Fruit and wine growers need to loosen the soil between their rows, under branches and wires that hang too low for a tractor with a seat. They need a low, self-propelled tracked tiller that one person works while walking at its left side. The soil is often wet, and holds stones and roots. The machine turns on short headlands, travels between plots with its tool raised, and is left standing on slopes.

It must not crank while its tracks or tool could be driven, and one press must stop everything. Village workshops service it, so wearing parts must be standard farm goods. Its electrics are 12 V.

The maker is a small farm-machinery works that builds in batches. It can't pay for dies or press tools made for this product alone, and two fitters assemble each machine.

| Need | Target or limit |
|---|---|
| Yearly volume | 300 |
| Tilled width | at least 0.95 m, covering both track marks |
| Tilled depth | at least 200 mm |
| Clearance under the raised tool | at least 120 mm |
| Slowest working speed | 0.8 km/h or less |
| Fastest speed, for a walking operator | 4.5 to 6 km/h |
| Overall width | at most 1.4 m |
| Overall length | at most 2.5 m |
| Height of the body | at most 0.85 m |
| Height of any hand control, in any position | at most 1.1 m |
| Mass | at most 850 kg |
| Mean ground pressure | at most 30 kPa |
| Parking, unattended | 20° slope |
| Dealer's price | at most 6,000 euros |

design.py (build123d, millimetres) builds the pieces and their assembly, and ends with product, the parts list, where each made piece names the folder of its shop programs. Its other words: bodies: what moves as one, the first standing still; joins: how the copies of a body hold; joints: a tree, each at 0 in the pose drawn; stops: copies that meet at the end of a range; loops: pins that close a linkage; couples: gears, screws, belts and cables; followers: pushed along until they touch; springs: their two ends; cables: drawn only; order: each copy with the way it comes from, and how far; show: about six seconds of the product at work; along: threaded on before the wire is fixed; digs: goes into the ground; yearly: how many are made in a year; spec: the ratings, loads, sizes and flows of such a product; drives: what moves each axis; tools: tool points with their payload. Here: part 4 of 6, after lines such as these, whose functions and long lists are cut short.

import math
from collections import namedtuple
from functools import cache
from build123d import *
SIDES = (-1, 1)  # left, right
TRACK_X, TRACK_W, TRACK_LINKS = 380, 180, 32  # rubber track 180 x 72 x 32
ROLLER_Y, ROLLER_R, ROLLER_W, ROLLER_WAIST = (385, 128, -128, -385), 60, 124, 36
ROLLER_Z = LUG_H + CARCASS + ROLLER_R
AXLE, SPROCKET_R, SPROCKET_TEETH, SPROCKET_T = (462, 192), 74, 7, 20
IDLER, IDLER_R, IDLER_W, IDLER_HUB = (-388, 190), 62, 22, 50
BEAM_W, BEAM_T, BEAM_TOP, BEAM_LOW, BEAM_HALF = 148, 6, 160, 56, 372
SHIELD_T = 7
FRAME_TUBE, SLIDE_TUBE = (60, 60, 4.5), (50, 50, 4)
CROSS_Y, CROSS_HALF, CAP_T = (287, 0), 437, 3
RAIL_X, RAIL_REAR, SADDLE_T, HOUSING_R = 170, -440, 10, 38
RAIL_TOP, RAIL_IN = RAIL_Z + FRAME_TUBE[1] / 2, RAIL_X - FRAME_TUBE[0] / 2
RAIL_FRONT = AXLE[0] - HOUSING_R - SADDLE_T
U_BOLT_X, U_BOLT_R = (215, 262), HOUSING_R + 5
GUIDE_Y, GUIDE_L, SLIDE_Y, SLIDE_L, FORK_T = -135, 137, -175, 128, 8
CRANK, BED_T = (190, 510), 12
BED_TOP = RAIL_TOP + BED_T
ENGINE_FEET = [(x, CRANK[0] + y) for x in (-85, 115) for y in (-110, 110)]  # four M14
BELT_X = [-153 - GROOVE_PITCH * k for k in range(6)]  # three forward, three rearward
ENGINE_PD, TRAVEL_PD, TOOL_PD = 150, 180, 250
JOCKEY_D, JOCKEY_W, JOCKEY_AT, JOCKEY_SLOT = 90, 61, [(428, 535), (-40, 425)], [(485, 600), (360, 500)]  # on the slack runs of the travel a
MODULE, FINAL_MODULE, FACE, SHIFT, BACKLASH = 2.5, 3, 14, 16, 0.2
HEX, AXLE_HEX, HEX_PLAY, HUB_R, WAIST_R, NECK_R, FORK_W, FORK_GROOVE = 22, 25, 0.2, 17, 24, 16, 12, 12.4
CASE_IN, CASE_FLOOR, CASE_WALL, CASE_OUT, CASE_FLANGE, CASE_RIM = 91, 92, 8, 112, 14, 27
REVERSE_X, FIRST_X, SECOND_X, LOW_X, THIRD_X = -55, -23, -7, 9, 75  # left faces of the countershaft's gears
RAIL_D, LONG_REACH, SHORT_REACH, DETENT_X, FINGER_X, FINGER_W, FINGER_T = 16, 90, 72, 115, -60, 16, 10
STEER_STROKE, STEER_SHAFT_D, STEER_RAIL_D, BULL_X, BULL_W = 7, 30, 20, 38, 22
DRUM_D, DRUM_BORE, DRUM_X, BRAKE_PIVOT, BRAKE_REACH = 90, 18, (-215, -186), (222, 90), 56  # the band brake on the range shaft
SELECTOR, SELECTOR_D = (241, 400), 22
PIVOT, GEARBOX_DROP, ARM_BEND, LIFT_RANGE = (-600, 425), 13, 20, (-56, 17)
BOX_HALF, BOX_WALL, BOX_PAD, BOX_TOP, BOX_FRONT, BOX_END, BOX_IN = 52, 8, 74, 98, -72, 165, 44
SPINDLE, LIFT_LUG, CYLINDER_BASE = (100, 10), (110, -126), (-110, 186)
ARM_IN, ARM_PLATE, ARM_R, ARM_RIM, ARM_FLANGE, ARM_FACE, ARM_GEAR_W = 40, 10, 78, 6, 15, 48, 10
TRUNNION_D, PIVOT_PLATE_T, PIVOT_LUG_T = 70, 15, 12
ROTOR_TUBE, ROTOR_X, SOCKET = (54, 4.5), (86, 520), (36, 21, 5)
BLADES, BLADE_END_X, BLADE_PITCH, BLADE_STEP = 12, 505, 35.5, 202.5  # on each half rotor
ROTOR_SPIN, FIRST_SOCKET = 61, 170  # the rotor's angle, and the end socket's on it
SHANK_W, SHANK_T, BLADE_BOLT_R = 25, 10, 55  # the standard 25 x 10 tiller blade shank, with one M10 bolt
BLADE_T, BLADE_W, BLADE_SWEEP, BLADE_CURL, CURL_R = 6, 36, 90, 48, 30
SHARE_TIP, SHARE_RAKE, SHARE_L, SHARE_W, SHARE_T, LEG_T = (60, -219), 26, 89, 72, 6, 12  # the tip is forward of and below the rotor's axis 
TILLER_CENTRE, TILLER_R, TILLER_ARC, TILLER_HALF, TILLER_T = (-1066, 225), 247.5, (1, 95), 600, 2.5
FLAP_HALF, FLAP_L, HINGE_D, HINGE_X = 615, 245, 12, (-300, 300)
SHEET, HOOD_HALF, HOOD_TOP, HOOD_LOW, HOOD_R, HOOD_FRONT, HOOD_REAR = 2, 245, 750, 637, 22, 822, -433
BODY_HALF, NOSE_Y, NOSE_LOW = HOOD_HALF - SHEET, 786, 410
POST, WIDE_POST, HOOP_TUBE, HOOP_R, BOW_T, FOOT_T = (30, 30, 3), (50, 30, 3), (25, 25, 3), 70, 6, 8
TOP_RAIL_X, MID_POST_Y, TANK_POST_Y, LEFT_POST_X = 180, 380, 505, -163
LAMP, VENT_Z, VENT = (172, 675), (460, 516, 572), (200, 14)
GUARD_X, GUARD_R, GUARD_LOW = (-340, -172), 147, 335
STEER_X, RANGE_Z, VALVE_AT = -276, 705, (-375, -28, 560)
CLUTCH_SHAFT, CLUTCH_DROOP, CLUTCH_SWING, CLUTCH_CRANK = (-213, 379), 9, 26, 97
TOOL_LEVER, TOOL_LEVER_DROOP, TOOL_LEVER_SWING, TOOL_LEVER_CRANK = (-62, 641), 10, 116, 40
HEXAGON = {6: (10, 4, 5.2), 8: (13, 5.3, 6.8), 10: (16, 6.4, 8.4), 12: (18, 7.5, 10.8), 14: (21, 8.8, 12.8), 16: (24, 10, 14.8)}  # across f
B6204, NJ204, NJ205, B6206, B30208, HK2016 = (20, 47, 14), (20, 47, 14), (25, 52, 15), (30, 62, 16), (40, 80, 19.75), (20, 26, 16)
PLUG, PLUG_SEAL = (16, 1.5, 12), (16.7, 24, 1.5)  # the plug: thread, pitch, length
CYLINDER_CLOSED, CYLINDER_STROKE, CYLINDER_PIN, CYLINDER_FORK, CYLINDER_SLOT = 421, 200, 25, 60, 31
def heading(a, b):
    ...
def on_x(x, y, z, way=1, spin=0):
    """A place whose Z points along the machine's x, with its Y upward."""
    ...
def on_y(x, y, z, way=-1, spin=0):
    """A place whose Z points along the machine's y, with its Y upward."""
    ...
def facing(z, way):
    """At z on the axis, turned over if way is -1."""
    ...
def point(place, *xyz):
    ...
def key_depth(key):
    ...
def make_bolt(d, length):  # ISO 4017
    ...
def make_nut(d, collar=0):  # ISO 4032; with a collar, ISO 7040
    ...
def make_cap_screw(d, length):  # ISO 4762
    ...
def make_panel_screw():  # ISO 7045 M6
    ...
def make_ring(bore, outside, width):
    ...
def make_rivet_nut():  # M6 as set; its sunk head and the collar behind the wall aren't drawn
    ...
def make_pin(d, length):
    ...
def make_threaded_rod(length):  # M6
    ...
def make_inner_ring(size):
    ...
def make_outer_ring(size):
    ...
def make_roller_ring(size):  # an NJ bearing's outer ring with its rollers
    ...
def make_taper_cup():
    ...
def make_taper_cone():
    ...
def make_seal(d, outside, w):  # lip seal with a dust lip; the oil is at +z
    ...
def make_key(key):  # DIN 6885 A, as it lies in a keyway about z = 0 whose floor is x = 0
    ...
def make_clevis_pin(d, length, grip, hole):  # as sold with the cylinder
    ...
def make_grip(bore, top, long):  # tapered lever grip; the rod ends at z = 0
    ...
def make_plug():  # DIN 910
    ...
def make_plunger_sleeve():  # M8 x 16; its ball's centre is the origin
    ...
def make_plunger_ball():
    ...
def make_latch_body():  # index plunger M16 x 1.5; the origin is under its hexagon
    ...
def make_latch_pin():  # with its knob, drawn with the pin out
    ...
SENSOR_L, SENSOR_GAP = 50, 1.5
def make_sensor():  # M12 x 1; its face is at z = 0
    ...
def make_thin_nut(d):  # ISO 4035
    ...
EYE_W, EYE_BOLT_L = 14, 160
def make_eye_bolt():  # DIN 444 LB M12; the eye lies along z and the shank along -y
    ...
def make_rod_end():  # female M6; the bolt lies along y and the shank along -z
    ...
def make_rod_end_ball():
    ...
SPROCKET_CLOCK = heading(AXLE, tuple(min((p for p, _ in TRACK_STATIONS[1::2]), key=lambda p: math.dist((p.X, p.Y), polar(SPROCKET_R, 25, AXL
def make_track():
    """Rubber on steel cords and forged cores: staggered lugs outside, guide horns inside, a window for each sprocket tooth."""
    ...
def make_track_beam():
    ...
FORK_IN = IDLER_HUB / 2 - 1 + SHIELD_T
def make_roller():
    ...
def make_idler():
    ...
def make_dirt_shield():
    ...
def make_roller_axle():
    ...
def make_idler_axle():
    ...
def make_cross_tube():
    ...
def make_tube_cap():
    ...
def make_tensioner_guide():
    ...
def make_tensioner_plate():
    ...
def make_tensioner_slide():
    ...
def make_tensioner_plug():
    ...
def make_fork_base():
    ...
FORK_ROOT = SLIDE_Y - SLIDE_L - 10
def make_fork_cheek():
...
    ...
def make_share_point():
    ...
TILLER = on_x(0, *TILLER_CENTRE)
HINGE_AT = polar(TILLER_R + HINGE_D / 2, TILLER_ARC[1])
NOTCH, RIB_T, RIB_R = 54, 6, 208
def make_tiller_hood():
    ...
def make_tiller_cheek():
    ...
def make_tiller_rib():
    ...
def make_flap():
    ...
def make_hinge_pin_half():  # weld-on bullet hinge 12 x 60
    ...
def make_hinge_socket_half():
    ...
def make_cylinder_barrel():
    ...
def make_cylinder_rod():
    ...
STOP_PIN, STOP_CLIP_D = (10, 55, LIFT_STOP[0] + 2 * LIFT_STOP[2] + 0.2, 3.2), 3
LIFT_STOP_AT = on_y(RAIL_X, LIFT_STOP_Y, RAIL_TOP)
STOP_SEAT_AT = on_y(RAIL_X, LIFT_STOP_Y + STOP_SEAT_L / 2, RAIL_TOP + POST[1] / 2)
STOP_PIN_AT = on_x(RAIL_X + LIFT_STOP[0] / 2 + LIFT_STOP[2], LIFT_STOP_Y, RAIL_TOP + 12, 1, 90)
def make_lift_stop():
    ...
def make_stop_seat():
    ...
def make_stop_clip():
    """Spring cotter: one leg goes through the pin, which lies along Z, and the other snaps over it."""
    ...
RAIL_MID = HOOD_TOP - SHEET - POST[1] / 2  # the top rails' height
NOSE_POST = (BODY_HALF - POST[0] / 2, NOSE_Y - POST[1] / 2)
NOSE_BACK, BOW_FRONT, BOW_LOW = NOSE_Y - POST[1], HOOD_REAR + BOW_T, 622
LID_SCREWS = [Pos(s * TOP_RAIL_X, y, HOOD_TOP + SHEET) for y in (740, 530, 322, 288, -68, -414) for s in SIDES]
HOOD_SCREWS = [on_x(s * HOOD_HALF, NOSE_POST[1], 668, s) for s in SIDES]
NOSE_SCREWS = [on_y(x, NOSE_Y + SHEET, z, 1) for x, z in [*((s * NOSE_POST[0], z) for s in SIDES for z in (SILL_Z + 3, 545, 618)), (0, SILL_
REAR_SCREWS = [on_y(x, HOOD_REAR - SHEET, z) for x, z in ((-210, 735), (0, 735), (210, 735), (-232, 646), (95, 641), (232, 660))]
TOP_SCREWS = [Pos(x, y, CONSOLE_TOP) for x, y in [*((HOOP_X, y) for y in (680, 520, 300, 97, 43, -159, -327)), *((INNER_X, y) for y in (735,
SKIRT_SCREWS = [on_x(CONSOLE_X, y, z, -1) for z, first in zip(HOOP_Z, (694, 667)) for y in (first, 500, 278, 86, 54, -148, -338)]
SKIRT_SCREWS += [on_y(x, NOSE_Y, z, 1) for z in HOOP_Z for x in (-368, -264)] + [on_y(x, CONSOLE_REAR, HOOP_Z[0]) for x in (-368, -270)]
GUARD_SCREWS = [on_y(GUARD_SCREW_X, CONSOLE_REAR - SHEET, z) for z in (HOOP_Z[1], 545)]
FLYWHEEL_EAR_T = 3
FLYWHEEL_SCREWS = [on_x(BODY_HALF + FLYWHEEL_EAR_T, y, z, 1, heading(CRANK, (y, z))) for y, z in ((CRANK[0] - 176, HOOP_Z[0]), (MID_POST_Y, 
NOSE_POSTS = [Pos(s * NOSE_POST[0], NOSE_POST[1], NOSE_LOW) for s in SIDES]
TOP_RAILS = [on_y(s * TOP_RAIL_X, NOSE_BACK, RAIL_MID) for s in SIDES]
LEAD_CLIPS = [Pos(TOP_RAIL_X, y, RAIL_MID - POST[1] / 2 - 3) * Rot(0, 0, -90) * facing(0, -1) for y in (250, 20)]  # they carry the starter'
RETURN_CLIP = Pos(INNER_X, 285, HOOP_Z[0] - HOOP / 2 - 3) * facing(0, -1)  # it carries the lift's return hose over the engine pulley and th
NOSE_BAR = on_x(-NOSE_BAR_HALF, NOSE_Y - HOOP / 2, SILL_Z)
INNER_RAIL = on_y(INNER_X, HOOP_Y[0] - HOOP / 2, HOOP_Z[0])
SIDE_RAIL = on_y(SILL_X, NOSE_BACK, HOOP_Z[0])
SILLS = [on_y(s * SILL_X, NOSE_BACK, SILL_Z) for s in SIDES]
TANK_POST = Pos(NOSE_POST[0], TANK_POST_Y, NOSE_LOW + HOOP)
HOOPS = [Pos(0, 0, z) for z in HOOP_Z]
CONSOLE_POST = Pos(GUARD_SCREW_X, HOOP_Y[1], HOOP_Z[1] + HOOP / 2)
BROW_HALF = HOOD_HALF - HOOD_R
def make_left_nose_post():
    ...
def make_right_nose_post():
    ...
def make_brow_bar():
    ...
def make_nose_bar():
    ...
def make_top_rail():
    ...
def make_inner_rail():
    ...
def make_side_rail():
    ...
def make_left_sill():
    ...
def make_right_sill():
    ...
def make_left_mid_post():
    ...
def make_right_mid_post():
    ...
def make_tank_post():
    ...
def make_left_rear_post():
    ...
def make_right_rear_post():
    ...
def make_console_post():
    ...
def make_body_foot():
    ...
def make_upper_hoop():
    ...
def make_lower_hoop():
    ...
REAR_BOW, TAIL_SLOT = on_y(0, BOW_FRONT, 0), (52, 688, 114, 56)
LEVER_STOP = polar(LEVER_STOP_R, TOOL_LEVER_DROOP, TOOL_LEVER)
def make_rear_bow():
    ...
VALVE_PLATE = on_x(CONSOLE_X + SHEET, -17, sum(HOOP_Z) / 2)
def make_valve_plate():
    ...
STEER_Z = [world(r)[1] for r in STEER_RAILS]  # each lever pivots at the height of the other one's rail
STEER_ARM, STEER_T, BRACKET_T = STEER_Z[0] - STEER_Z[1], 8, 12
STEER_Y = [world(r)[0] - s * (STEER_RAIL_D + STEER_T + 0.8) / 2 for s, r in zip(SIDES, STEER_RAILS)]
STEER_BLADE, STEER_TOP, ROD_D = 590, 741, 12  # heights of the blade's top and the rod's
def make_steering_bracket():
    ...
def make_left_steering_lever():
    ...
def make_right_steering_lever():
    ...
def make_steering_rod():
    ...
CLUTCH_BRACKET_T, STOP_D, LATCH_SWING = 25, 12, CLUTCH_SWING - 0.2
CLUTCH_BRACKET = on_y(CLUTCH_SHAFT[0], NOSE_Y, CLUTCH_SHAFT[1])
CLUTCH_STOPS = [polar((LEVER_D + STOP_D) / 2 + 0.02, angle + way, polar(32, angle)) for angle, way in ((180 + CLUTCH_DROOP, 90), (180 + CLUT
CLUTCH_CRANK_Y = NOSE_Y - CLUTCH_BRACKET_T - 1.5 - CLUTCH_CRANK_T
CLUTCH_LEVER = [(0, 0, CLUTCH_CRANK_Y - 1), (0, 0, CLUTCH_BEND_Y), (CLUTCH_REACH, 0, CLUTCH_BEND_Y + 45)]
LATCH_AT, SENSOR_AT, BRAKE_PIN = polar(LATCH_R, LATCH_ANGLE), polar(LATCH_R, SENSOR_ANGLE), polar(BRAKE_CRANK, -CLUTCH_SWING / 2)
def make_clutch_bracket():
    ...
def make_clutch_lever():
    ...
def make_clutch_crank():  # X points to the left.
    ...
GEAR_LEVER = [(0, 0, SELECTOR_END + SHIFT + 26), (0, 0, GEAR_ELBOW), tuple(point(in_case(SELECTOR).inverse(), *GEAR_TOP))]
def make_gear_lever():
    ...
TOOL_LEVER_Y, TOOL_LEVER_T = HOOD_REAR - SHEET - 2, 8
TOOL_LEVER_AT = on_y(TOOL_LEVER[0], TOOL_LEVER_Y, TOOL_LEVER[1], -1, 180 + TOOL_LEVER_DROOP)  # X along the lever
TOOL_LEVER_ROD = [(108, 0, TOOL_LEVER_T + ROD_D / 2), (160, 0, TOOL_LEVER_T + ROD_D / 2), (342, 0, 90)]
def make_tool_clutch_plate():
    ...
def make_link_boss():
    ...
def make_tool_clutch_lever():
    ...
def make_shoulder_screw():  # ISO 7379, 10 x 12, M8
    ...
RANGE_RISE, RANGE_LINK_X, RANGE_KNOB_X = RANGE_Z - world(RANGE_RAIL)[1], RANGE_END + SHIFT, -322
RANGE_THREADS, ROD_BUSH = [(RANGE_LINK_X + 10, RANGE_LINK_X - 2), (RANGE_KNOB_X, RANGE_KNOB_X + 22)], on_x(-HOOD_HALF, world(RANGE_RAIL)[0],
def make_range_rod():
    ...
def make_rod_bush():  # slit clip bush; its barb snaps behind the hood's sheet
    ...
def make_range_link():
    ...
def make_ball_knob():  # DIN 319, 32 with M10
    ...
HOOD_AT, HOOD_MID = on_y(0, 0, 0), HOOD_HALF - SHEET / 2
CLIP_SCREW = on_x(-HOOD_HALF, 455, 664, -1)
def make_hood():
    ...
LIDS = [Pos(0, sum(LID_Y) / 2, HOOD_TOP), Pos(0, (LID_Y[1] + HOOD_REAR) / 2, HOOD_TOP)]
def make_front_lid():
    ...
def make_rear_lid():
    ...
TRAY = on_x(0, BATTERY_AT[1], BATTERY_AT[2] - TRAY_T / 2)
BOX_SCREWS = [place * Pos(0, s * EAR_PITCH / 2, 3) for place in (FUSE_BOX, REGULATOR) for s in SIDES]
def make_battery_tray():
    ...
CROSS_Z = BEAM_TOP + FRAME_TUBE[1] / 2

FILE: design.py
ROLLERS = [on_x(s * TRACK_X, y, ROLLER_Z) for s in SIDES for y in ROLLER_Y]
IDLERS = [on_x(s * TRACK_X, *IDLER) for s in SIDES]
WHEELS = [(place, ROLLER_W / 2 - 1, BEAM_T) for place in ROLLERS] + [(place, IDLER_HUB / 2 - 1, FORK_T) for place in IDLERS]  # place, half the width over its bearings, wall
WHEEL_BEARINGS = [place * facing(s * (half - B6204[2]), s) for place, half, _ in WHEELS for s in SIDES]
CASE_BEARINGS = [in_case(at, s * CASE_IN, s) for s in SIDES for at in ball_seats(s)]
INPUT_BEARING, STEERING_BEARINGS = in_case(I_AT, -INPUT_BEARING_X, -1), [in_case(IV_AT, s * CASE_IN, s) for s in SIDES]
AXLES = [in_case(V_AT, 0, s, spin) for s, spin in zip(SIDES, AXLE_SPIN)]
AXLE_BEARINGS = [axle * Pos(0, 0, x) for axle in AXLES for x in AXLE_BEARING_X]
SELECTOR_PLACE = in_case(SELECTOR, SHIFT, 1, FINGER_SPIN)
PLUNGERS = [in_case((u, v), DETENT_X, 1, angle) * Rot(0, 90, 0) * Pos(0, 0, RAIL_D / 2 + 1.25) for u, v, angle in DETENTS]
RAIL_CAPS = [*(in_case(at, RAIL_SEAL[2] - CASE_OUT, -1) for at in (RANGE_RAIL, *GEAR_RAILS)), *(in_case(at, DETENT_BOSS - RAIL_SEAL[2]) for at in GEAR_RAILS)]
OIL_PLUGS = [on_top(OIL_PLUG_AT, BOX_TOP + COVER_T), *(in_tool(DRAIN_AT, -s * ARM_OUT, -s) for s in SIDES)]  # filler, drains
STEER_PIVOTS = [on_y(STEER_X, y - s * (STEER_T / 2 + 2), z, s) for s, y, z in zip(SIDES, STEER_Y, STEER_Z[::-1])]  # on each bracket's face, Z toward its lever
ARM_GEARS = [in_tool(C_AT, 0, 1, C_CLOCK), in_tool(D_AT, 0, 1, D_CLOCK)]
TOOL_BEARINGS = [in_tool((0, 0), TOOL_BEARING_W), in_tool((0, 0), -BOX_IN, -1), *(in_tool(B_AT, s * BOX_IN, s) for s in (1, -1))]
IDLER_INNERS, IDLER_OUTERS = ([gear * facing(ARM_GEAR_W + seat * s, s) for gear in ARM_GEARS for s in (1, -1)] for seat in (IDLER_GAP / 2, IDLER_SEAT))
OUTPUT = in_tool(F_AT, 0, 1, ROTOR_SPIN)
HALVES = [OUTPUT * facing(0, -s) for s in SIDES]
SOCKETS = [half * Pos(0, 0, BLADE_END_X - BLADE_PITCH * k) * Rot(0, 0, FIRST_SOCKET - BLADE_STEP * k) for half in HALVES for k in range(BLADES)]  # X outward, Z along the rotor
RADIAL = Location(Plane((0, 0, 0), (0, 1, 0), (1, 0, 0)))
BLADE_PLACES = [socket * (Pos(0, 0, -BLADE_T / 2) if k % 2 == (k < BLADES) else Pos(0, 0, BLADE_T / 2) * Rot(180, 0, 0)) for k, socket in enumerate(SOCKETS)]
HANDS = [range(first, 2 * BLADES, 2) for first in (0, 1)]  # right and left hand by turns
SHIFT_CRANK = on_top(SPINDLE, SHIFT_CRANK_V) * Rot(0, 0, -SHIFT_SWING)
SHIFT_LEVER = on_top(SPINDLE, SHIFT_LEVER_V) * Rot(0, 0, SHIFT_LEVER_SWEEP) * Rot(90, 0, 0) * Pos(0, 0, 15)
HINGES = [TILLER * Pos(*HINGE_AT, 0) * facing(x, way) for x, way in zip(HINGE_X, (1, -1))]
ROD_EYE = point(TOOL, *LIFT_LUG, 0)
RAM_WAY = (Vector(ROD_EYE) - Vector(0, *CYLINDER_BASE)).normalized()
CYLINDER = Location(Plane((0, *CYLINDER_BASE), RAM_WAY, RAM_WAY.cross(Vector(1, 0, 0))))
RAM_OUT = math.dist(ROD_EYE[1:], CYLINDER_BASE) - CYLINDER_CLOSED
RAM_PINS, RAM_PIN = [on_x(CYLINDER_FORK / 2, *at) for at in (CYLINDER_BASE, ROD_EYE[1:])], (CYLINDER_PIN, 72, CYLINDER_FORK + 0.2, 6)
RELEASE = [(CARRIER_NOSE, -CASE_OUT - CARRIER_T - CAM_T, 85, 0), (TRUNNION_D, GUARD_X[1], 130, 80)]  # seat, inner face, reach, crank; travel and tool clutch
RELEASE_ARMS = [on_x(x, *at, -1) for (_, x, _, _), at in zip(RELEASE, (world(I_AT), PIVOT))]
CLUTCH_LEVER_AT, CLUTCH_CRANK_AT = on_y(CLUTCH_SHAFT[0], 0, CLUTCH_SHAFT[1], 1, -CLUTCH_DROOP), on_y(CLUTCH_SHAFT[0], CLUTCH_CRANK_Y, CLUTCH_SHAFT[1], 1)
BRAKE_LEVER_AT, TOOL_CAM = in_case(BRAKE_PIVOT, BRAKE_LEVER_X, -1), on_x(-LUG_IN, *PIVOT)
RELEASE_SEATS = [Pos(-reach, 0, 0) * facing(-crank, -1) for _, _, reach, crank in RELEASE]
LINK_SEATS = [CLUTCH_CRANK_AT * Pos(-CLUTCH_CRANK, 0, 0) * facing(0, -1), RELEASE_ARMS[0] * RELEASE_SEATS[0],
              TOOL_LEVER_AT * Pos(TOOL_LEVER_CRANK, 0, 2 * TOOL_LEVER_T), RELEASE_ARMS[1] * RELEASE_SEATS[1],
              CLUTCH_CRANK_AT * Pos(*BRAKE_PIN, 0) * facing(0, -1), BRAKE_LEVER_AT * Pos(-BRAKE_REACH, 0, 8)]  # Z along each link's bolt
LATCH, LATCH_IN = CLUTCH_BRACKET * Pos(*LATCH_AT, 0) * facing(0, -1), 7.5  # the pin rides on the crank, pushed in so far
SENSORS = [CLUTCH_BRACKET * Pos(*SENSOR_AT, 0) * facing(CLUTCH_BRACKET_T + 1.5 - SENSOR_GAP, -1), TOOL_CAM * Pos(*TOOL_SENSOR, GUARD_X[1] + LUG_IN + SENSOR_GAP)]  # the crank and the release arm cover them when their clutch is open
SENSOR_NUTS = [CLUTCH_BRACKET * Pos(*SENSOR_AT, 0) * facing(0, -1), TOOL_CAM * Pos(*TOOL_SENSOR, 0)]
BALL_Z = HEXAGON[6][2] + 4.5
BALLS = [point(seat, 0, 0, BALL_Z) for seat in LINK_SEATS]
ROD_ENDS = [Location(Plane(BALLS[k], (Vector(point(seat, 0, 0, 1)) - seat.position).cross(Vector(BALLS[k]) - Vector(BALLS[k ^ 1])), Vector(BALLS[k]) - Vector(BALLS[k ^ 1]))) for k, seat in enumerate(LINK_SEATS)]
LINK_RODS = [math.floor(math.dist(*BALLS[k:k + 2])) - 38 for k in (0, 2, 4)]
LAMPS = [on_y(s * LAMP[0], NOSE_Y + SHEET, LAMP[1], 1) for s in SIDES]
BEHIND = facing(-SHEET, -1)
ENGINE_BOLTS = [Pos(x, y, RAIL_TOP - 2.5) * facing(0, -1) for x, y in ENGINE_FEET]
PIVOT_SCREWS = [on_x(s * (LUG_IN - PIVOT_PLATE_T - 2.5), PIVOT[0] + u, PIVOT[1] + v, -s) for s in SIDES for u, v in PIVOT_BOLTS]
CRANK_AT, CLUTCHES = on_x(0, *CRANK, -1), [in_case(I_AT, CLUTCH_X[0], -1, 180), in_tool((0, 0), -CLUTCH_X[1])]
SHAFT_ENDS = [*(axle * facing(x, way) for axle in AXLES for x, way in ((BULL_X, -1), (SPROCKET_X[1], 1))), CRANK_AT * Pos(0, 0, PULLEY_HUB - PULLEY_X), *(gear * facing(-ARM_OUT, -1) for gear in ARM_GEARS)]
STEER_FORK_X = DOG_X + STEER_FORK_Z + FORK_GROOVE / 2
UNIT_SCREWS = SILENCER_BOLTS + CLEANER_BOLTS + STARTER_BOLTS + PUMP_BOLTS + OIL_TANK_BOLTS

PANEL_SETS = {"lids": LID_SCREWS, "hood": HOOD_SCREWS, "nose": NOSE_SCREWS, "rear": REAR_SCREWS, "top": TOP_SCREWS, "skirts": SKIRT_SCREWS, "guard": GUARD_SCREWS, "boxes": BOX_SCREWS, "clip": [CLIP_SCREW],
              "hoses": HOSE_CLIPS, "lead": LEAD_CLIPS, "return": [RETURN_CLIP], "flywheel": FLYWHEEL_SCREWS}
PANEL_SCREWS = [place for places in PANEL_SETS.values() for place in places]
RIVET_SETS = [(LID_SCREWS, 2 * SHEET, ["Top rail-1", "Top rail-2"] * 6), (HOOD_SCREWS, SHEET, ["Left nose post", "Right nose post"]),  # screws, what lies under their heads, the piece behind each
              (NOSE_SCREWS, SHEET, ["Left nose post"] * 3 + ["Right nose post"] * 3 + ["Nose bar"]), (TOP_SCREWS, SHEET, ["Upper hoop"] * 7 + ["Inner rail"] * 7 + ["Upper hoop"]),
              (SKIRT_SCREWS, SHEET, [f"{level} hoop" for count in (7, 2) for level in ("Upper", "Lower") for _ in range(count)] + ["Upper hoop"] * 2),
              (GUARD_SCREWS, 2 * SHEET, ["Lower hoop", "Console post"]), (BOX_SCREWS, 3, ["Battery tray"] * 4), (LEAD_CLIPS, 3, ["Top rail-2"] * 2),
              ([RETURN_CLIP], 3, ["Inner rail"]), (FLYWHEEL_SCREWS, FLYWHEEL_EAR_T, ["Side rail"] + ["Right mid post"] * 2), (HOSE_CLIPS, 3, ["Left rail"] * 2)]
RIVET_NUTS = [(screw * Pos(0, 0, -under), host) for screws, under, hosts in RIVET_SETS for screw, host in zip(screws, hosts)]
CROSS_PINS = [in_case(III_AT, OUTPUT_PIN_X), SELECTOR_PLACE * Pos(0, 0, FINGER_X), SELECTOR_PLACE * Pos(0, 0, SELECTOR_END + 13), CLUTCH_CRANK_AT * Pos(0, 0, 6), on_top(SPINDLE, SHIFT_LEVER_V) * Rot(0, 0, 90)]  # each along Y
CROSS_PIN_L = (32, 32, 22, 28, 28)


def tip_of(place, points):
    """The place at the free end of a bent lever."""
    return place * Pos(points[-1]) * Location(Plane((0, 0, 0), z_dir=Vector(points[-1]) - Vector(points[-2])))


def seated(d, key, z):
    return Pos(d / 2 - key_depth(key), 0, z)


def fork_on(rail, shaft, x):
    return in_case(rail, x, 1, heading(rail, shaft))


def across(length):
    return Rot(90, 0, 0) * Pos(0, 0, -length / 2)


def keeper(clevis_pin, long):
    """The place of the cross pin that keeps a clevis pin."""
    _, _, grip, hole = clevis_pin
    return Pos(0, 0, -grip - hole / 2) * across(long)


if __name__ == "__main__":
    track, beam, roller, roller_axle, shield = make_track(), make_track_beam(), make_roller(), make_roller_axle(), make_dirt_shield()
    socket, blade, mirrored_blade = make_blade_socket(), make_blade(), make_mirrored_blade()
    lock_nut, panel_screw, plug_seal, rivet_nut = make_nut(10, 3), make_panel_screw(), make_ring(*PLUG_SEAL), make_rivet_nut()
    assembly = Compound(children=[
        # chassis
        *[on_x(-CROSS_HALF, y, CROSS_Z) * make_cross_tube() for y in CROSS_Y],  # Cross tube
        *[on_x(s * CROSS_HALF, y, CROSS_Z, s) * make_tube_cap() for s in SIDES for y in CROSS_Y],  # Tube cap
        *[on_y(s * TRACK_X, 0, 0) * beam for s in SIDES],  # Track beam
        RAILS[0] * make_left_rail(),  # Left rail-1
        RAILS[1] * make_right_rail(),  # Right rail-1
        Pos(0, 0, RAIL_TOP) * make_engine_bed(),  # Engine bed-1
        *[on_y(0, RAIL_FRONT + SADDLE_T * (s > 0), AXLE[1], -s) * make_axle_saddle() for s in SIDES],  # Axle saddle
        *[Pos(s * sum(U_BOLT_X) / 2, CROSS_Y[0] + FRAME_TUBE[0] / 2, AXLE[1] - 5) * make_saddle_gusset() for s in SIDES],  # Saddle gusset
        *[in_case(STAY_AT, x) * make_gearbox_stay() for x in (-RAIL_IN - 10, RAIL_IN)],  # Gearbox stay
        *[on_x(x, *PIVOT) * make_pivot_lug() for x in (-RAIL_IN, LUG_IN)],  # Pivot lug
        on_x(-LUG_IN, PIVOT[0] + TIE_TUBE[0], PIVOT[1] + TIE_TUBE[1]) * make_tie_tube(),  # Tie tube-1
        on_x((1 - CYLINDER_SLOT) / 2, *CYLINDER_BASE) * make_cylinder_lug(),  # Cylinder lug-1
        *[on_y(s * TRACK_X, GUIDE_Y, CROSS_Z) * make_tensioner_guide() for s in SIDES],  # Tensioner guide
        *[on_y(s * TRACK_X, GUIDE_Y, CROSS_Z, 1) * make_tensioner_plate() for s in SIDES],  # Tensioner plate
        JOCKEY_BRACKET * make_jockey_bracket(),  # Jockey bracket-1
        # undercarriage
        *[on_y(s * TRACK_X, SLIDE_Y, CROSS_Z) * make_tensioner_slide() for s in SIDES],  # Tensioner slide
        *[on_y(s * TRACK_X, SLIDE_Y, CROSS_Z, 1) * make_tensioner_plug() for s in SIDES],  # Tensioner plug
        *[on_y(s * TRACK_X, FORK_ROOT, CROSS_Z, 1) * make_fork_base() for s in SIDES],  # Fork base
        *[place * Pos(0, 0, z) * make_fork_cheek() for place in IDLERS for z in (-FORK_IN - FORK_T, FORK_IN)],  # Fork cheek
        *[on_y(s * TRACK_X, SLIDE_Y + 90, CROSS_Z, 1) * make_bolt(16, 80) for s in SIDES],  # Tensioner bolt
        *[on_y(s * TRACK_X, GUIDE_Y + 12, CROSS_Z, 1) * make_nut(16) for s in SIDES],  # Tensioner nut
        *[place * roller for place in ROLLERS],  # Roller
        *[place * roller_axle for place in ROLLERS],  # Roller axle
        *[place * make_idler() for place in IDLERS],  # Idler
        *[place * make_idler_axle() for place in IDLERS],  # Idler axle
        *[place * make_inner_ring(B6204) for place in WHEEL_BEARINGS],  # Wheel bearing inner
        *[place * make_outer_ring(B6204) for place in WHEEL_BEARINGS],  # Wheel bearing outer
        *[place * Pos(0, 0, B6204[2]) * shield for place in WHEEL_BEARINGS],  # Dirt shield
        *[place * facing(s * (half + SHIELD_T + wall), s) * make_bolt(10, 25) for place, half, wall in WHEELS for s in SIDES],  # Wheel bolt
        *[on_x(s * TRACK_X, 0, 0) * track for s in SIDES],  # Track
        # travel gearbox
        in_case(V_AT) * make_left_case(),  # Left case-1
        in_case(V_AT) * make_right_case(),  # Right case-1
        *[in_case(at, CASE_FLANGE) * make_cap_screw(8, 25) for at in CASE_BOLTS],  # Case screw
        *[in_case(at, -10) * make_pin(8, 20) for at in CASE_DOWELS],  # Case dowel
        *[in_case(at, CASE_FLOOR + CASE_WALL + PLUG_SEAL[2]) * make_plug() for at in PLUGS],  # Case plug
        *[in_case(at, CASE_FLOOR + CASE_WALL) * plug_seal for at in PLUGS],  # Case plug seal
        in_case(VENT_AT, CASE_FLOOR + CASE_WALL) * make_breather(),  # Case breather-1
        in_case(RANGE_RAIL, DETENT_BOSS, -1) * make_seal(*RAIL_SEAL),  # Rail seal-1
        *[in_case(at, s * CASE_OUT, -s) * make_seal(*STEER_SEAL) for s in SIDES for at in STEER_RAILS],  # Steering seal
        *[in_case(SELECTOR, s * CASE_OUT, -s) * make_seal(*SELECTOR_SEAL) for s in SIDES],  # Selector seal
        *[place * make_rail_cap() for place in RAIL_CAPS],  # Rail cap
        in_case(GATE_AT) * make_gate_pin(),  # Gate pin-1
        *[place * make_inner_ring(B6204) for place in CASE_BEARINGS],  # Case bearing inner
        *[place * make_outer_ring(B6204) for place in CASE_BEARINGS],  # Case bearing outer
        INPUT_BEARING * make_inner_ring(NJ204),  # Input bearing inner-1
        INPUT_BEARING * make_roller_ring(NJ204),  # Input bearing outer-1
        *[place * make_inner_ring(NJ205) for place in STEERING_BEARINGS],  # Steering bearing inner
        *[place * make_roller_ring(NJ205) for place in STEERING_BEARINGS],  # Steering bearing outer
        in_case(I_AT) * make_input_shaft(),  # Input shaft-1
        in_case(I_AT, 0, -1) * make_input_sleeve(),  # Input sleeve-1
        in_case(I_AT, -CASE_OUT, -1) * make_input_carrier(),  # Input carrier-1
        in_case(I_AT, CLUTCH_X[0] + 1) * make_seal(25, 40, 7),  # Input seal-1
        *[in_case(I_AT, -CASE_OUT - CARRIER_T, -1) * Pos(*p, 0) * make_cap_screw(8, 25) for p in CARRIER_BOLTS],  # Carrier bolt
        in_case(I_AT) * seated(B6204[0], INPUT_KEY, INPUT_KEY_X) * make_key(INPUT_KEY),  # Input key-1
        in_case(I_AT, SHIFT) * make_first_pinion(),  # First pinion-1
        in_case(I_AT) * make_speed_cluster(),  # Speed cluster-1
        in_case(II_AT) * make_countershaft(),  # Countershaft-1
        in_case(II_AT) * make_reverse_wheel(),  # Reverse wheel-1
        in_case(II_AT) * make_first_wheel(),  # First wheel-1
        in_case(II_AT) * make_second_wheel(),  # Second wheel-1
        in_case(II_AT) * make_low_pinion(),  # Low pinion-1
        in_case(II_AT) * make_third_wheel(),  # Third wheel-1
        in_case(REVERSE_AT) * make_reverse_pin(),  # Reverse pin-1
        in_case(REVERSE_AT) * make_reverse_idler(),  # Reverse idler-1
        *[in_case(REVERSE_AT, x) * make_ring(HK2016[0] + 0.04, *HK2016[1:]) for x in NEEDLES_X],  # Needle bearing
        in_case(III_AT) * make_range_shaft(),  # Range shaft-1
        in_case(III_AT, SHIFT) * make_range_cluster(),  # Range cluster-1
        in_case(III_AT) * make_output_pinion(),  # Output pinion-1
        CROSS_PINS[0] * across(CROSS_PIN_L[0]) * make_pin(5, CROSS_PIN_L[0]),  # Pinion pin-1
        in_case(IV_AT) * make_steering_shaft(),  # Steering shaft-1
        in_case(IV_AT) * make_centre_wheel(),  # Centre wheel-1
        *[in_case(IV_AT, s * DOG_X, s) * make_steering_pinion() for s in SIDES],  # Steering pinion
        *[in_case(IV_AT, 0, s) * make_brake_cone() for s in SIDES],  # Brake cone
        *[in_case(IV_AT, s * SPRING_X[0], s) * make_dog_spring() for s in SIDES],  # Dog spring
        *[in_case(IV_AT, s * SPRING_X[1], s) * make_ring(*SPRING_WASHER) for s in SIDES],  # Spring seat
        *[in_case(IV_AT, 0, s) * make_brake_ring() for s in SIDES],  # Brake ring
        *[in_case(V_AT, 0, s) * make_axle_housing() for s in SIDES],  # Axle housing
        *[in_case(at, s * (CASE_OUT + 12), s) * make_cap_screw(10, 30) for s in SIDES for at in HOUSING_BOLTS],  # Housing screw
        *[axle * make_half_axle() for axle in AXLES],  # Half axle
        *[axle * make_bull_gear() for axle in AXLES],  # Bull gear
        *[place * make_inner_ring(B6206) for place in AXLE_BEARINGS],  # Axle bearing inner
        *[place * make_outer_ring(B6206) for place in AXLE_BEARINGS],  # Axle bearing outer
        *[axle * facing(HOUSING_END, -1) * make_seal(45, B6206[1], 8) for axle in AXLES],  # Axle seal
        *[axle * make_sprocket_hub() for axle in AXLES],  # Sprocket hub
        *[in_case(V_AT, s * (TRACK_X - SPROCKET_T / 2), s, 90 + s * (SPROCKET_CLOCK - 90)) * make_sprocket() for s in SIDES],  # Sprocket
        *[place * make_end_washer() for place in SHAFT_ENDS],  # End washer
        *[place * Pos(0, 0, END_WASHER[1]) * make_bolt(10, 25) for place in SHAFT_ENDS],  # End bolt
        *[in_case(V_AT, s * x) * make_u_bolt() for s in SIDES for x in U_BOLT_X],  # U-bolt
        *[on_y(s * x, RAIL_FRONT, AXLE[1] + t * U_BOLT_R) * lock_nut for s in SIDES for x in U_BOLT_X for t in SIDES],  # U-bolt nut
        *[in_case(STAY_AT, s * (RAIL_IN + 10), s) * make_bolt(12, 30) for s in SIDES],  # Stay bolt
        # band brake
        in_case(III_AT, 0.5 - SEAL_BOSS) * make_seal(*BRAKE_SEAL),  # Brake seal-1
        in_case(III_AT) * seated(DRUM_BORE, BRAKE_KEY, BRAKE_KEY_X) * make_key(BRAKE_KEY),  # Brake key-1
        in_case(V_AT) * make_brake_band(),  # Brake band-1
        in_case(III_AT) * make_brake_drum(),  # Brake drum-1
        BRAKE_LEVER_AT * make_brake_lever(),  # Brake lever-1
        *[in_case(at, BRAKE_PLATE_X[0], -1) * make_bolt(8, 16) for at in BRAKE_SCREWS],  # Brake screw
        in_case(III_AT, DRUM_X[0], -1) * make_ring(8.4, 23, 4),  # Drum washer-1
        in_case(III_AT, DRUM_X[0] - 4, -1) * make_bolt(8, 16),  # Drum bolt-1
        # gear change and steering
        *[in_case(at, x) * make_gear_rail() for at, x in zip(GEAR_RAILS, (SHIFT, 0))],  # Gear rail
        fork_on(GEAR_RAILS[0], I_AT, SHIFT + (sum(FIRST_GROOVE) - FIRST_FORK_T) / 2) * make_first_fork(),  # First fork-1
        fork_on(GEAR_RAILS[1], I_AT, (SECOND_X + SHIFT + FACE + CLUSTER_END - FORK_W) / 2) * make_short_fork(),  # Short fork-1
        in_case(RANGE_RAIL, SHIFT) * make_range_rail(),  # Range rail-1
        *[in_case(at, x + s * COLLAR_X, s) * make_rail_collar() for at, x in zip((*GEAR_RAILS, RANGE_RAIL), (SHIFT, 0, SHIFT)) for s in SIDES],  # Rail collar
        *[in_case(at) * make_steering_rail() for at in STEER_RAILS],  # Steering rail
        fork_on(RANGE_RAIL, III_AT, SHIFT + (LOW_SLIDER + FACE + CLUSTER_END - FORK_W) / 2) * make_long_fork(),  # Long fork-1
        *[fork_on(rail, IV_AT, s * STEER_FORK_X - FORK_W / 2) * make_steering_fork() for s, rail in zip(SIDES, STEER_RAILS)],  # Steering fork
        *[place * make_plunger_sleeve() for place in PLUNGERS],  # Detent
        *[place * make_plunger_ball() for place in PLUNGERS],  # Detent ball
        SELECTOR_PLACE * make_selector_shaft(),  # Selector shaft-1
        SELECTOR_PLACE * Pos(0, 0, FINGER_X - FINGER_T / 2) * make_selector_finger(),  # Selector finger-1
        CROSS_PINS[1] * across(CROSS_PIN_L[1]) * make_pin(5, CROSS_PIN_L[1]),  # Finger pin-1
        in_case(SELECTOR) * make_gear_lever(),  # Gear lever-1
        CROSS_PINS[2] * across(CROSS_PIN_L[2]) * make_pin(5, CROSS_PIN_L[2]),  # Gear lever pin-1
        tip_of(in_case(SELECTOR), GEAR_LEVER) * make_grip(LEVER_D, 30, 66),  # Gear grip-1
        on_x(RANGE_LINK_X, *world(RANGE_RAIL)) * make_range_link(),  # Range link-1
        on_x(RANGE_LINK_X + 10, *world(RANGE_RAIL)) * make_bolt(8, 20),  # Range bolt-1
        on_x(0, world(RANGE_RAIL)[0], RANGE_Z) * make_range_rod(),  # Range rod-1
        on_x(RANGE_KNOB_X + 1, world(RANGE_RAIL)[0], RANGE_Z, -1) * make_ball_knob(),  # Range knob-1
        on_x(RANGE_KNOB_X + 14, world(RANGE_RAIL)[0], RANGE_Z) * make_thin_nut(10),  # Knob nut-1
        ROD_BUSH * make_rod_bush(),  # Rod bush-1
        *[on_y(STEER_X, world(at)[0] + s * STEER_RAIL_D / 2, world(at)[1], -s) * make_pin(*STEER_DOWEL) for s, at in zip(SIDES, STEER_RAILS)],  # Steering dowel
        *[on_y(STEER_X, place.position.Y + BRACKET_T * (s < 0), STEER_Z[1]) * make_steering_bracket() for s, place in zip(SIDES, STEER_PIVOTS)],  # Steering bracket
        on_y(STEER_X, STEER_Y[0] + STEER_T / 2, STEER_Z[1]) * make_left_steering_lever(),  # Left steering lever-1
        on_y(STEER_X, STEER_Y[1] + STEER_T / 2, STEER_Z[1]) * make_right_steering_lever(),  # Right steering lever-1
        *[Pos(STEER_X, y, STEER_BLADE) * make_steering_rod() for y in STEER_Y],  # Steering rod
        *[Pos(STEER_X, y, STEER_TOP) * make_grip(ROD_D, 24, 72) for y in STEER_Y],  # Steering grip
        *[place * make_shoulder_screw() for place in STEER_PIVOTS],  # Steering screw
        *[place * Pos(0, 0, z) * make_ring(10.5, 20, 2) for place in STEER_PIVOTS for z in (0, STEER_T + 2.1)],  # Steering washer
        # engine
        ENGINE * make_engine(),  # Engine-1
        CRANK_AT * make_crankshaft(),  # Crankshaft-1
        *[place * make_bolt(14, 50) for place in ENGINE_BOLTS],  # Engine bolt
        *[place * facing(0, -1) * make_ring(15, 28, 2.5) for place in ENGINE_BOLTS],  # Engine washer
        *[Pos(x, y, FOOT_TOP) * make_nut(14) for x, y in ENGINE_FEET],  # Engine nut
        CRANK_AT * Pos(0, 0, -PULLEY_X) * make_engine_pulley(),  # Engine pulley-1
        CRANK_AT * seated(CRANK_D, CRANK_KEY, PULLEY_HUB / 2 - PULLEY_X) * make_key(CRANK_KEY),  # Pulley key-1
        make_silencer(),  # Silencer-1
        TAILPIPE_AT * make_tailpipe(),  # Tailpipe-1
        TAILPIPE_SCREW * make_bolt(6, 10),  # Tailpipe screw-1
        make_air_cleaner(),  # Air cleaner-1
        make_starter(),  # Starter motor-1
        make_pump(),  # Oil pump-1
        make_oil_tank(),  # Oil tank-1
        *[place * make_cap_screw(8, 25) for place in UNIT_SCREWS],  # Unit screw
        # belts and clutches
        *[on_x(x, 0, 0) * make_belt(world(I_AT), TRAVEL_PD, JOCKEY_AT[0]) for x in BELT_X[:3]],  # Travel belt
        *[on_x(x, 0, 0) * make_belt(PIVOT, TOOL_PD, JOCKEY_AT[1]) for x in BELT_X[3:]],  # Tool belt
        *[place * make_jockey_pulley() for place in JOCKEYS],  # Jockey pulley
        *[place * make_jockey_stub() for place in JOCKEYS],  # Jockey stub
        *[place * facing(-JOCKEY_T, -1) * make_jockey_spacer() for place in JOCKEYS],  # Jockey spacer
        *[place * facing(EYE_Z - EYE_W / 2, -1) * make_bolt(12, 55) for place in JOCKEYS],  # Jockey bolt
        *[place * make_eye_bolt() for place in EYE_BOLTS],  # Draw bolt
        *[place * make_nut(12, 3.6) for place in DRAW_NUTS],  # Draw nut
        CLUTCHES[0] * make_clutch(TRAVEL_PD, B6204[0], INPUT_KEY),  # Travel clutch-1
        RELEASE_ARMS[0] * make_release_arm(RELEASE[0][0], RELEASE[0][1] - CLUTCH_X[0] - 0.1, *RELEASE[0][2:]),  # Travel release arm-1
        in_case(I_AT, -CASE_OUT - CARRIER_T, -1) * make_travel_cam_plate(),  # Travel cam plate-1
        CLUTCHES[0] * Pos(0, 0, CLUTCH_HUB) * make_ring(8.4, 23, 4),  # Travel clutch washer-1
        CLUTCHES[0] * Pos(0, 0, CLUTCH_HUB + 4) * make_bolt(8, 16),  # Travel clutch bolt-1
        CLUTCHES[1] * make_clutch(TOOL_PD, NJ205[0], TOOL_KEY),  # Tool clutch-1
        RELEASE_ARMS[1] * make_release_arm(RELEASE[1][0], RELEASE[1][1] - CLUTCH_X[1] - 0.1, *RELEASE[1][2:]),  # Tool release arm-1
        TOOL_CAM * make_tool_cam_plate(),  # Tool cam plate-1
        TOOL_CAM * Pos(*CAM_ANCHOR, 0) * facing(0, -1) * make_cap_screw(10, 16),  # Cam screw-1
        CLUTCHES[1] * Pos(0, 0, CLUTCH_HUB) * make_ring(10.5, 28, 4),  # Tool clutch washer-1
        CLUTCHES[1] * Pos(0, 0, CLUTCH_HUB + 4) * make_bolt(10, 20),  # Tool clutch bolt-1
        CLUTCH_BRACKET * make_clutch_bracket(),  # Clutch bracket-1
        LATCH * make_latch_body(),  # Latch body-1
        LATCH * Pos(0, 0, LATCH_IN) * make_latch_pin(),  # Latch pin-1
        *[place * make_sensor() for place in SENSORS],  # Start switch
        *[place * make_thin_nut(12) for place in SENSOR_NUTS],  # Start switch nut
        *[on_y(CLUTCH_SHAFT[0] + u, NOSE_Y - 20, CLUTCH_SHAFT[1] + v, 1) * make_pin(STOP_D, 60) for u, v in CLUTCH_STOPS],  # Clutch stop
        CLUTCH_LEVER_AT * make_clutch_lever(),  # Clutch lever-1
        CLUTCH_CRANK_AT * make_clutch_crank(),  # Clutch crank-1
        CROSS_PINS[3] * across(CROSS_PIN_L[3]) * make_pin(5, CROSS_PIN_L[3]),  # Crank pin-1
        tip_of(CLUTCH_LEVER_AT, CLUTCH_LEVER) * make_grip(LEVER_D, 26, 72),  # Clutch grip-1
        TOOL_LEVER_AT * make_tool_clutch_plate(),  # Tool clutch plate-1
        TOOL_LEVER_AT * Pos(TOOL_LEVER_CRANK, 0, 0) * make_link_boss(),  # Link boss-1
        TOOL_LEVER_AT * make_tool_clutch_lever(),  # Tool clutch lever-1
        tip_of(TOOL_LEVER_AT, TOOL_LEVER_ROD) * make_grip(ROD_D, 24, 72),  # Tool clutch grip-1
        on_y(TOOL_LEVER[0], HOOD_REAR, TOOL_LEVER[1]) * make_shoulder_screw(),  # Shoulder screw-1
        on_y(TOOL_LEVER[0], HOOD_REAR - SHEET, TOOL_LEVER[1]) * make_ring(10.5, 20, 2),  # Lever washer-1
        on_y(LEVER_STOP[0], BOW_FRONT, LEVER_STOP[1]) * make_pin(10, 20),  # Lever stop-1
        on_y(TOOL_LEVER[0], BOW_FRONT, TOOL_LEVER[1], 1) * make_nut(8),  # Shoulder nut-1
        *[seat * make_nut(6) for seat in LINK_SEATS],  # Link nut
        *[seat * Pos(0, 0, BALL_Z + 4.5) * make_cap_screw(6, 22) for seat in LINK_SEATS],  # Link screw
        *[seat * Pos(0, 0, BALL_Z) * Rot(90, 0, 0) * make_rod_end_ball() for seat in LINK_SEATS],  # Rod end ball

        *[place * make_rod_end() for place in ROD_ENDS],  # Rod end
        *[place * facing(-30, -1) * make_nut(6) for place in ROD_ENDS],  # Jam nut
        ROD_ENDS[0] * Pos(0, 0, -19) * make_threaded_rod(LINK_RODS[0]),  # Travel link-1
        ROD_ENDS[2] * Pos(0, 0, -19) * make_threaded_rod(LINK_RODS[1]),  # Tool link-1
        ROD_ENDS[4] * Pos(0, 0, -19) * make_threaded_rod(LINK_RODS[2]),  # Brake link-1
        # tool gearbox
        TOOL * make_tool_case(),  # Tool case-1
        in_tool((0, 0)) * make_left_trunnion(),  # Left trunnion-1
        in_tool((0, 0), 0, -1) * make_right_trunnion(),  # Right trunnion-1
        *[in_tool(B_AT, 0, -s) * make_bearing_cap() for s in SIDES],  # Bearing cap
        *[in_tool(at, -s * (BOX_PAD + t), -s) * Pos(*p, 0) * make_bolt(8, 20) for s in SIDES for at, t, bolts in (((0, 0), 10, TRUNNION_BOLTS), (B_AT, 8, CAP_BOLTS)) for p in bolts],  # Cap bolt
        *[place * make_inner_ring(NJ205) for place in TOOL_BEARINGS + IDLER_INNERS],  # Tool bearing inner
        *[place * make_roller_ring(NJ205) for place in TOOL_BEARINGS + IDLER_OUTERS],  # Tool bearing outer
        TOOL * make_tool_shaft(),  # Tool shaft-1
        TOOL * make_tool_sleeve(),  # Tool sleeve-1
        TOOL * facing(TRUNNION_END - 0.5, -1) * make_seal(30, 47, 7),  # Tool seal-1
        TOOL * seated(NJ205[0], TOOL_KEY, TOOL_KEY_W) * make_key(TOOL_KEY),  # Tool key-1
        TOOL * make_tool_pinion(),  # Tool pinion-1
        in_tool(B_AT) * make_tool_layshaft(),  # Tool layshaft-1
        in_tool(B_AT) * make_tool_wheel(),  # Tool wheel-1
        in_tool(B_AT) * make_arm_driver(),  # Arm driver-1
        on_top((0, 0), BOX_TOP) * make_tool_cover(),  # Tool cover-1
        *[on_top(at, BOX_TOP + COVER_T) * make_bolt(8, 20) for at in COVER_BOLTS],  # Cover bolt
        on_top(BREATHER_AT, BOX_TOP + COVER_T) * make_breather(),  # Breather-1
        *[place * Pos(0, 0, PLUG_SEAL[2]) * make_plug() for place in OIL_PLUGS],  # Oil plug
        *[place * plug_seal for place in OIL_PLUGS],  # Oil plug seal
        on_top(SPINDLE, 0) * make_shift_tower(),  # Shift tower-1
        on_top(SPINDLE, 0) * make_shift_spindle(),  # Shift spindle-1
        SHIFT_CRANK * make_shift_crank(),  # Shift crank-1
        SHIFT_CRANK * Pos(-SHIFT_REACH, 0, -24) * make_pin(12, 32),  # Shift pin-1
        on_top(SPINDLE, TOWER_TOP) * make_disc_spring(),  # Disc spring-1
        on_top(SPINDLE, 0) * make_shift_hub(),  # Shift hub-1
        CROSS_PINS[4] * across(CROSS_PIN_L[4]) * make_pin(5, CROSS_PIN_L[4]),  # Hub pin-1
        SHIFT_LEVER * make_tool_gear_lever(),  # Tool gear lever-1
        SHIFT_LEVER * Pos(0, 0, SHIFT_LEVER_L) * make_grip(LEVER_D, 26, 72),  # Tool gear grip-1
        *[on_x(x, *PIVOT) * make_pivot_plate() for x in (-LUG_IN, LUG_IN - PIVOT_PLATE_T)],  # Pivot plate
        *[on_x(x, *PIVOT) * make_ring(TRUNNION_D, TRUNNION_D + 5, PIVOT_PLATE_T) for x in (-LUG_IN, LUG_IN - PIVOT_PLATE_T)],  # Pivot bush
        *[place * make_bolt(12, 30) for place in PIVOT_SCREWS],  # Pivot bolt
        *[place * facing(0, -1) * make_ring(13, 24, 2.5) for place in PIVOT_SCREWS],  # Pivot washer
        CYLINDER * make_cylinder_barrel(),  # Cylinder barrel-1
        CYLINDER * Pos(RAM_OUT, 0, 0) * make_cylinder_rod(),  # Cylinder rod-1
        *[place * make_clevis_pin(*RAM_PIN) for place in RAM_PINS],  # Cylinder pin
        *[place * keeper(RAM_PIN, 40) * make_pin(RAM_PIN[3], 40) for place in RAM_PINS],  # Cylinder keeper
        STOP_SEAT_AT * make_stop_seat(),  # Stop seat-1
        LIFT_STOP_AT * make_lift_stop(),  # Lift stop-1
        STOP_PIN_AT * make_clevis_pin(*STOP_PIN),  # Stop pin-1
        STOP_PIN_AT * Pos(0, 0, -STOP_PIN[2] - STOP_PIN[3] / 2) * make_stop_clip(),  # Stop clip-1
        # central case and rotor
        TOOL * Location(Plane((BOX_END, 0, 0), (0, 1, 0), (1, 0, 0))) * make_arm_flange(),  # Arm flange-1
        *[TOOL * Location(Plane((ARM_START, v, w), z_dir=(1, 0, 0))) * make_bolt(12, 30) for v, w in FLANGE_BOLTS],  # Flange bolt
        *[TOOL * Location(Plane((BOX_END - FLANGE_DOWEL[1] / 2, v, w), z_dir=(1, 0, 0))) * make_pin(*FLANGE_DOWEL) for v, w in FLANGE_DOWELS],  # Flange dowel
        TOOL * make_arm_rim(),  # Arm rim-1
        *[TOOL * Pos(0, 0, w) * make_arm_plate() for w in (ARM_IN, -ARM_OUT)],  # Arm plate
        *[gear * Pos(0, 0, ARM_GEAR_W) * make_arm_idler() for gear in ARM_GEARS],  # Arm idler
        *[gear * make_idler_pin() for gear in ARM_GEARS],  # Idler pin
        *[gear * facing(ARM_TEETH_W[0], -1) * make_idler_spacer() for gear in ARM_GEARS],  # Idler spacer
        *[gear * Pos(0, 0, ARM_GEAR_W - IDLER_GAP / 2) * make_idler_sleeve() for gear in ARM_GEARS],  # Idler sleeve
        *[gear * Pos(0, 0, ARM_TEETH_W[1]) * make_idler_collar() for gear in ARM_GEARS],  # Idler collar
        OUTPUT * make_output_shaft(),  # Output shaft-1
        OUTPUT * make_output_wheel(),  # Output wheel-1
        *[in_tool(F_AT, 0, -s) * make_output_cap() for s in SIDES],  # Output cap
        *[in_tool(F_AT, -s * (ARM_OUT + 8), -s) * Pos(*p, 0) * make_cap_screw(8, 16) for s in SIDES for p in OUTPUT_CAP_BOLTS],  # Output cap screw
        *[half * Pos(0, 0, SHOULDER_W) * make_ring(*SHIM) for half in HALVES],  # Bearing shim
        *[half * facing(CUP_W, -1) * make_taper_cup() for half in HALVES],  # Taper cup
        *[half * facing(CUP_W, -1) * make_taper_cone() for half in HALVES],  # Taper cone
        *[half * facing(NOSE_END - 0.5, -1) * make_seal(*ROTOR_SEAL) for half in HALVES],  # Rotor seal
        *[half * make_rotor_hub() for half in HALVES],  # Rotor hub
        *[half * make_rotor_tube() for half in HALVES],  # Rotor tube
        *[half * CROSS_BOLT * Pos(0, 0, ROTOR_TUBE[0] / 2) * make_bolt(10, 70) for half in HALVES],  # Cross bolt
        *[half * CROSS_BOLT * facing(-ROTOR_TUBE[0] / 2, -1) * lock_nut for half in HALVES],  # Cross nut
        *[place * RADIAL * socket for place in SOCKETS],  # Blade socket
        *[BLADE_PLACES[k] * blade for k in HANDS[0]],  # Blade
        *[BLADE_PLACES[k] * mirrored_blade for k in HANDS[1]],  # Mirrored blade
        *[place * Pos(BLADE_BOLT_R, 0, -SOCKET[1] / 2) * facing(0, -1) * make_bolt(10, 35) for place in SOCKETS],  # Blade bolt
        *[place * Pos(BLADE_BOLT_R, 0, SOCKET[1] / 2) * lock_nut for place in SOCKETS],  # Blade nut
        SHARE * Pos(0, 0, LEG_T / 2) * make_share_lug(),  # Share lug-1
        SHARE * Pos(0, 0, -LEG_T / 2) * make_share_leg(),  # Share leg-1
        SHARE * SHARE_FACE * make_share_point(),  # Share point-1
        *[SHARE * Pos(*p, 0) * facing(-LEG_T / 2, -1) * make_bolt(12, 40) for p in SHARE_BOLTS],  # Share bolt
        *[SHARE * Pos(*p, LEG_T / 2 + SHARE_LUG_T) * make_nut(12, 3.6) for p in SHARE_BOLTS],  # Share nut
        TILLER * make_tiller_hood(),  # Tiller hood-1
        *[TILLER * Pos(0, 0, x) * make_tiller_cheek() for x in (-TILLER_HALF, TILLER_HALF - 3)],  # Tiller cheek
        *[TILLER * Pos(0, 0, x) * make_tiller_rib() for x in (-ARM_OUT - RIB_T, ARM_OUT)],  # Tiller rib
        *[in_tool(at, -s * (ARM_OUT + RIB_T), -s) * make_bolt(10, 16) for s in SIDES for at in RIB_BOLTS],  # Rib bolt
        TILLER * make_flap(),  # Flap-1
        *[place * make_hinge_pin_half() for place in HINGES],  # Hinge pin
        *[place * make_hinge_socket_half() for place in HINGES],  # Hinge socket
        # body frame
        *[place * make_body_foot() for place in FEET],  # Body foot
        *[place * Pos(0, 0, -BED_T) * make_foot_pad() for place in FEET[2:]],  # Foot pad
        *[place * make_bolt(10, 20) for place in FOOT_BOLTS],  # Foot bolt
        *[place * facing(0, -1) * make_ring(10.5, 20, 2) for place in FOOT_BOLTS],  # Foot washer
        Pos(-NOSE_POST[0], MID_POST_Y, BED_TOP + FOOT_T) * make_left_mid_post(),  # Left mid post-1
        Pos(NOSE_POST[0], MID_POST_Y, BED_TOP + FOOT_T) * make_right_mid_post(),  # Right mid post-1
        Pos(LEFT_POST_X, BOW_FRONT + POST[1] / 2, BED_TOP + FOOT_T) * make_left_rear_post(),  # Left rear post-1
        Pos(BODY_HALF - WIDE_POST[0] / 2, BOW_FRONT + POST[1] / 2, BED_TOP + FOOT_T) * make_right_rear_post(),  # Right rear post-1
        NOSE_POSTS[0] * make_left_nose_post(),  # Left nose post-1
        NOSE_POSTS[1] * make_right_nose_post(),  # Right nose post-1
        TANK_POST * make_tank_post(),  # Tank post-1
        CONSOLE_POST * make_console_post(),  # Console post-1
        on_x(-BROW_HALF, NOSE_POST[1], RAIL_MID) * make_brow_bar(),  # Brow bar-1
        NOSE_BAR * make_nose_bar(),  # Nose bar-1
        *[place * make_top_rail() for place in TOP_RAILS],  # Top rail
        INNER_RAIL * make_inner_rail(),  # Inner rail-1
        SIDE_RAIL * make_side_rail(),  # Side rail-1
        SILLS[0] * make_left_sill(),  # Left sill-1
        SILLS[1] * make_right_sill(),  # Right sill-1
        HOOPS[0] * make_upper_hoop(),  # Upper hoop-1
        HOOPS[1] * make_lower_hoop(),  # Lower hoop-1
        REAR_BOW * make_rear_bow(),  # Rear bow-1
        VALVE_PLATE * make_valve_plate(),  # Valve plate-1
        TRAY * make_battery_tray(),  # Battery tray-1
        JOCKEYS[0] * Pos(0, 0, -JOCKEY_T) * make_jockey_plate(),  # Jockey plate-1
        # panels
        HOOD_AT * make_hood(),  # Hood-1
        LIDS[0] * make_front_lid(),  # Front lid-1
        LIDS[1] * make_rear_lid(),  # Rear lid-1
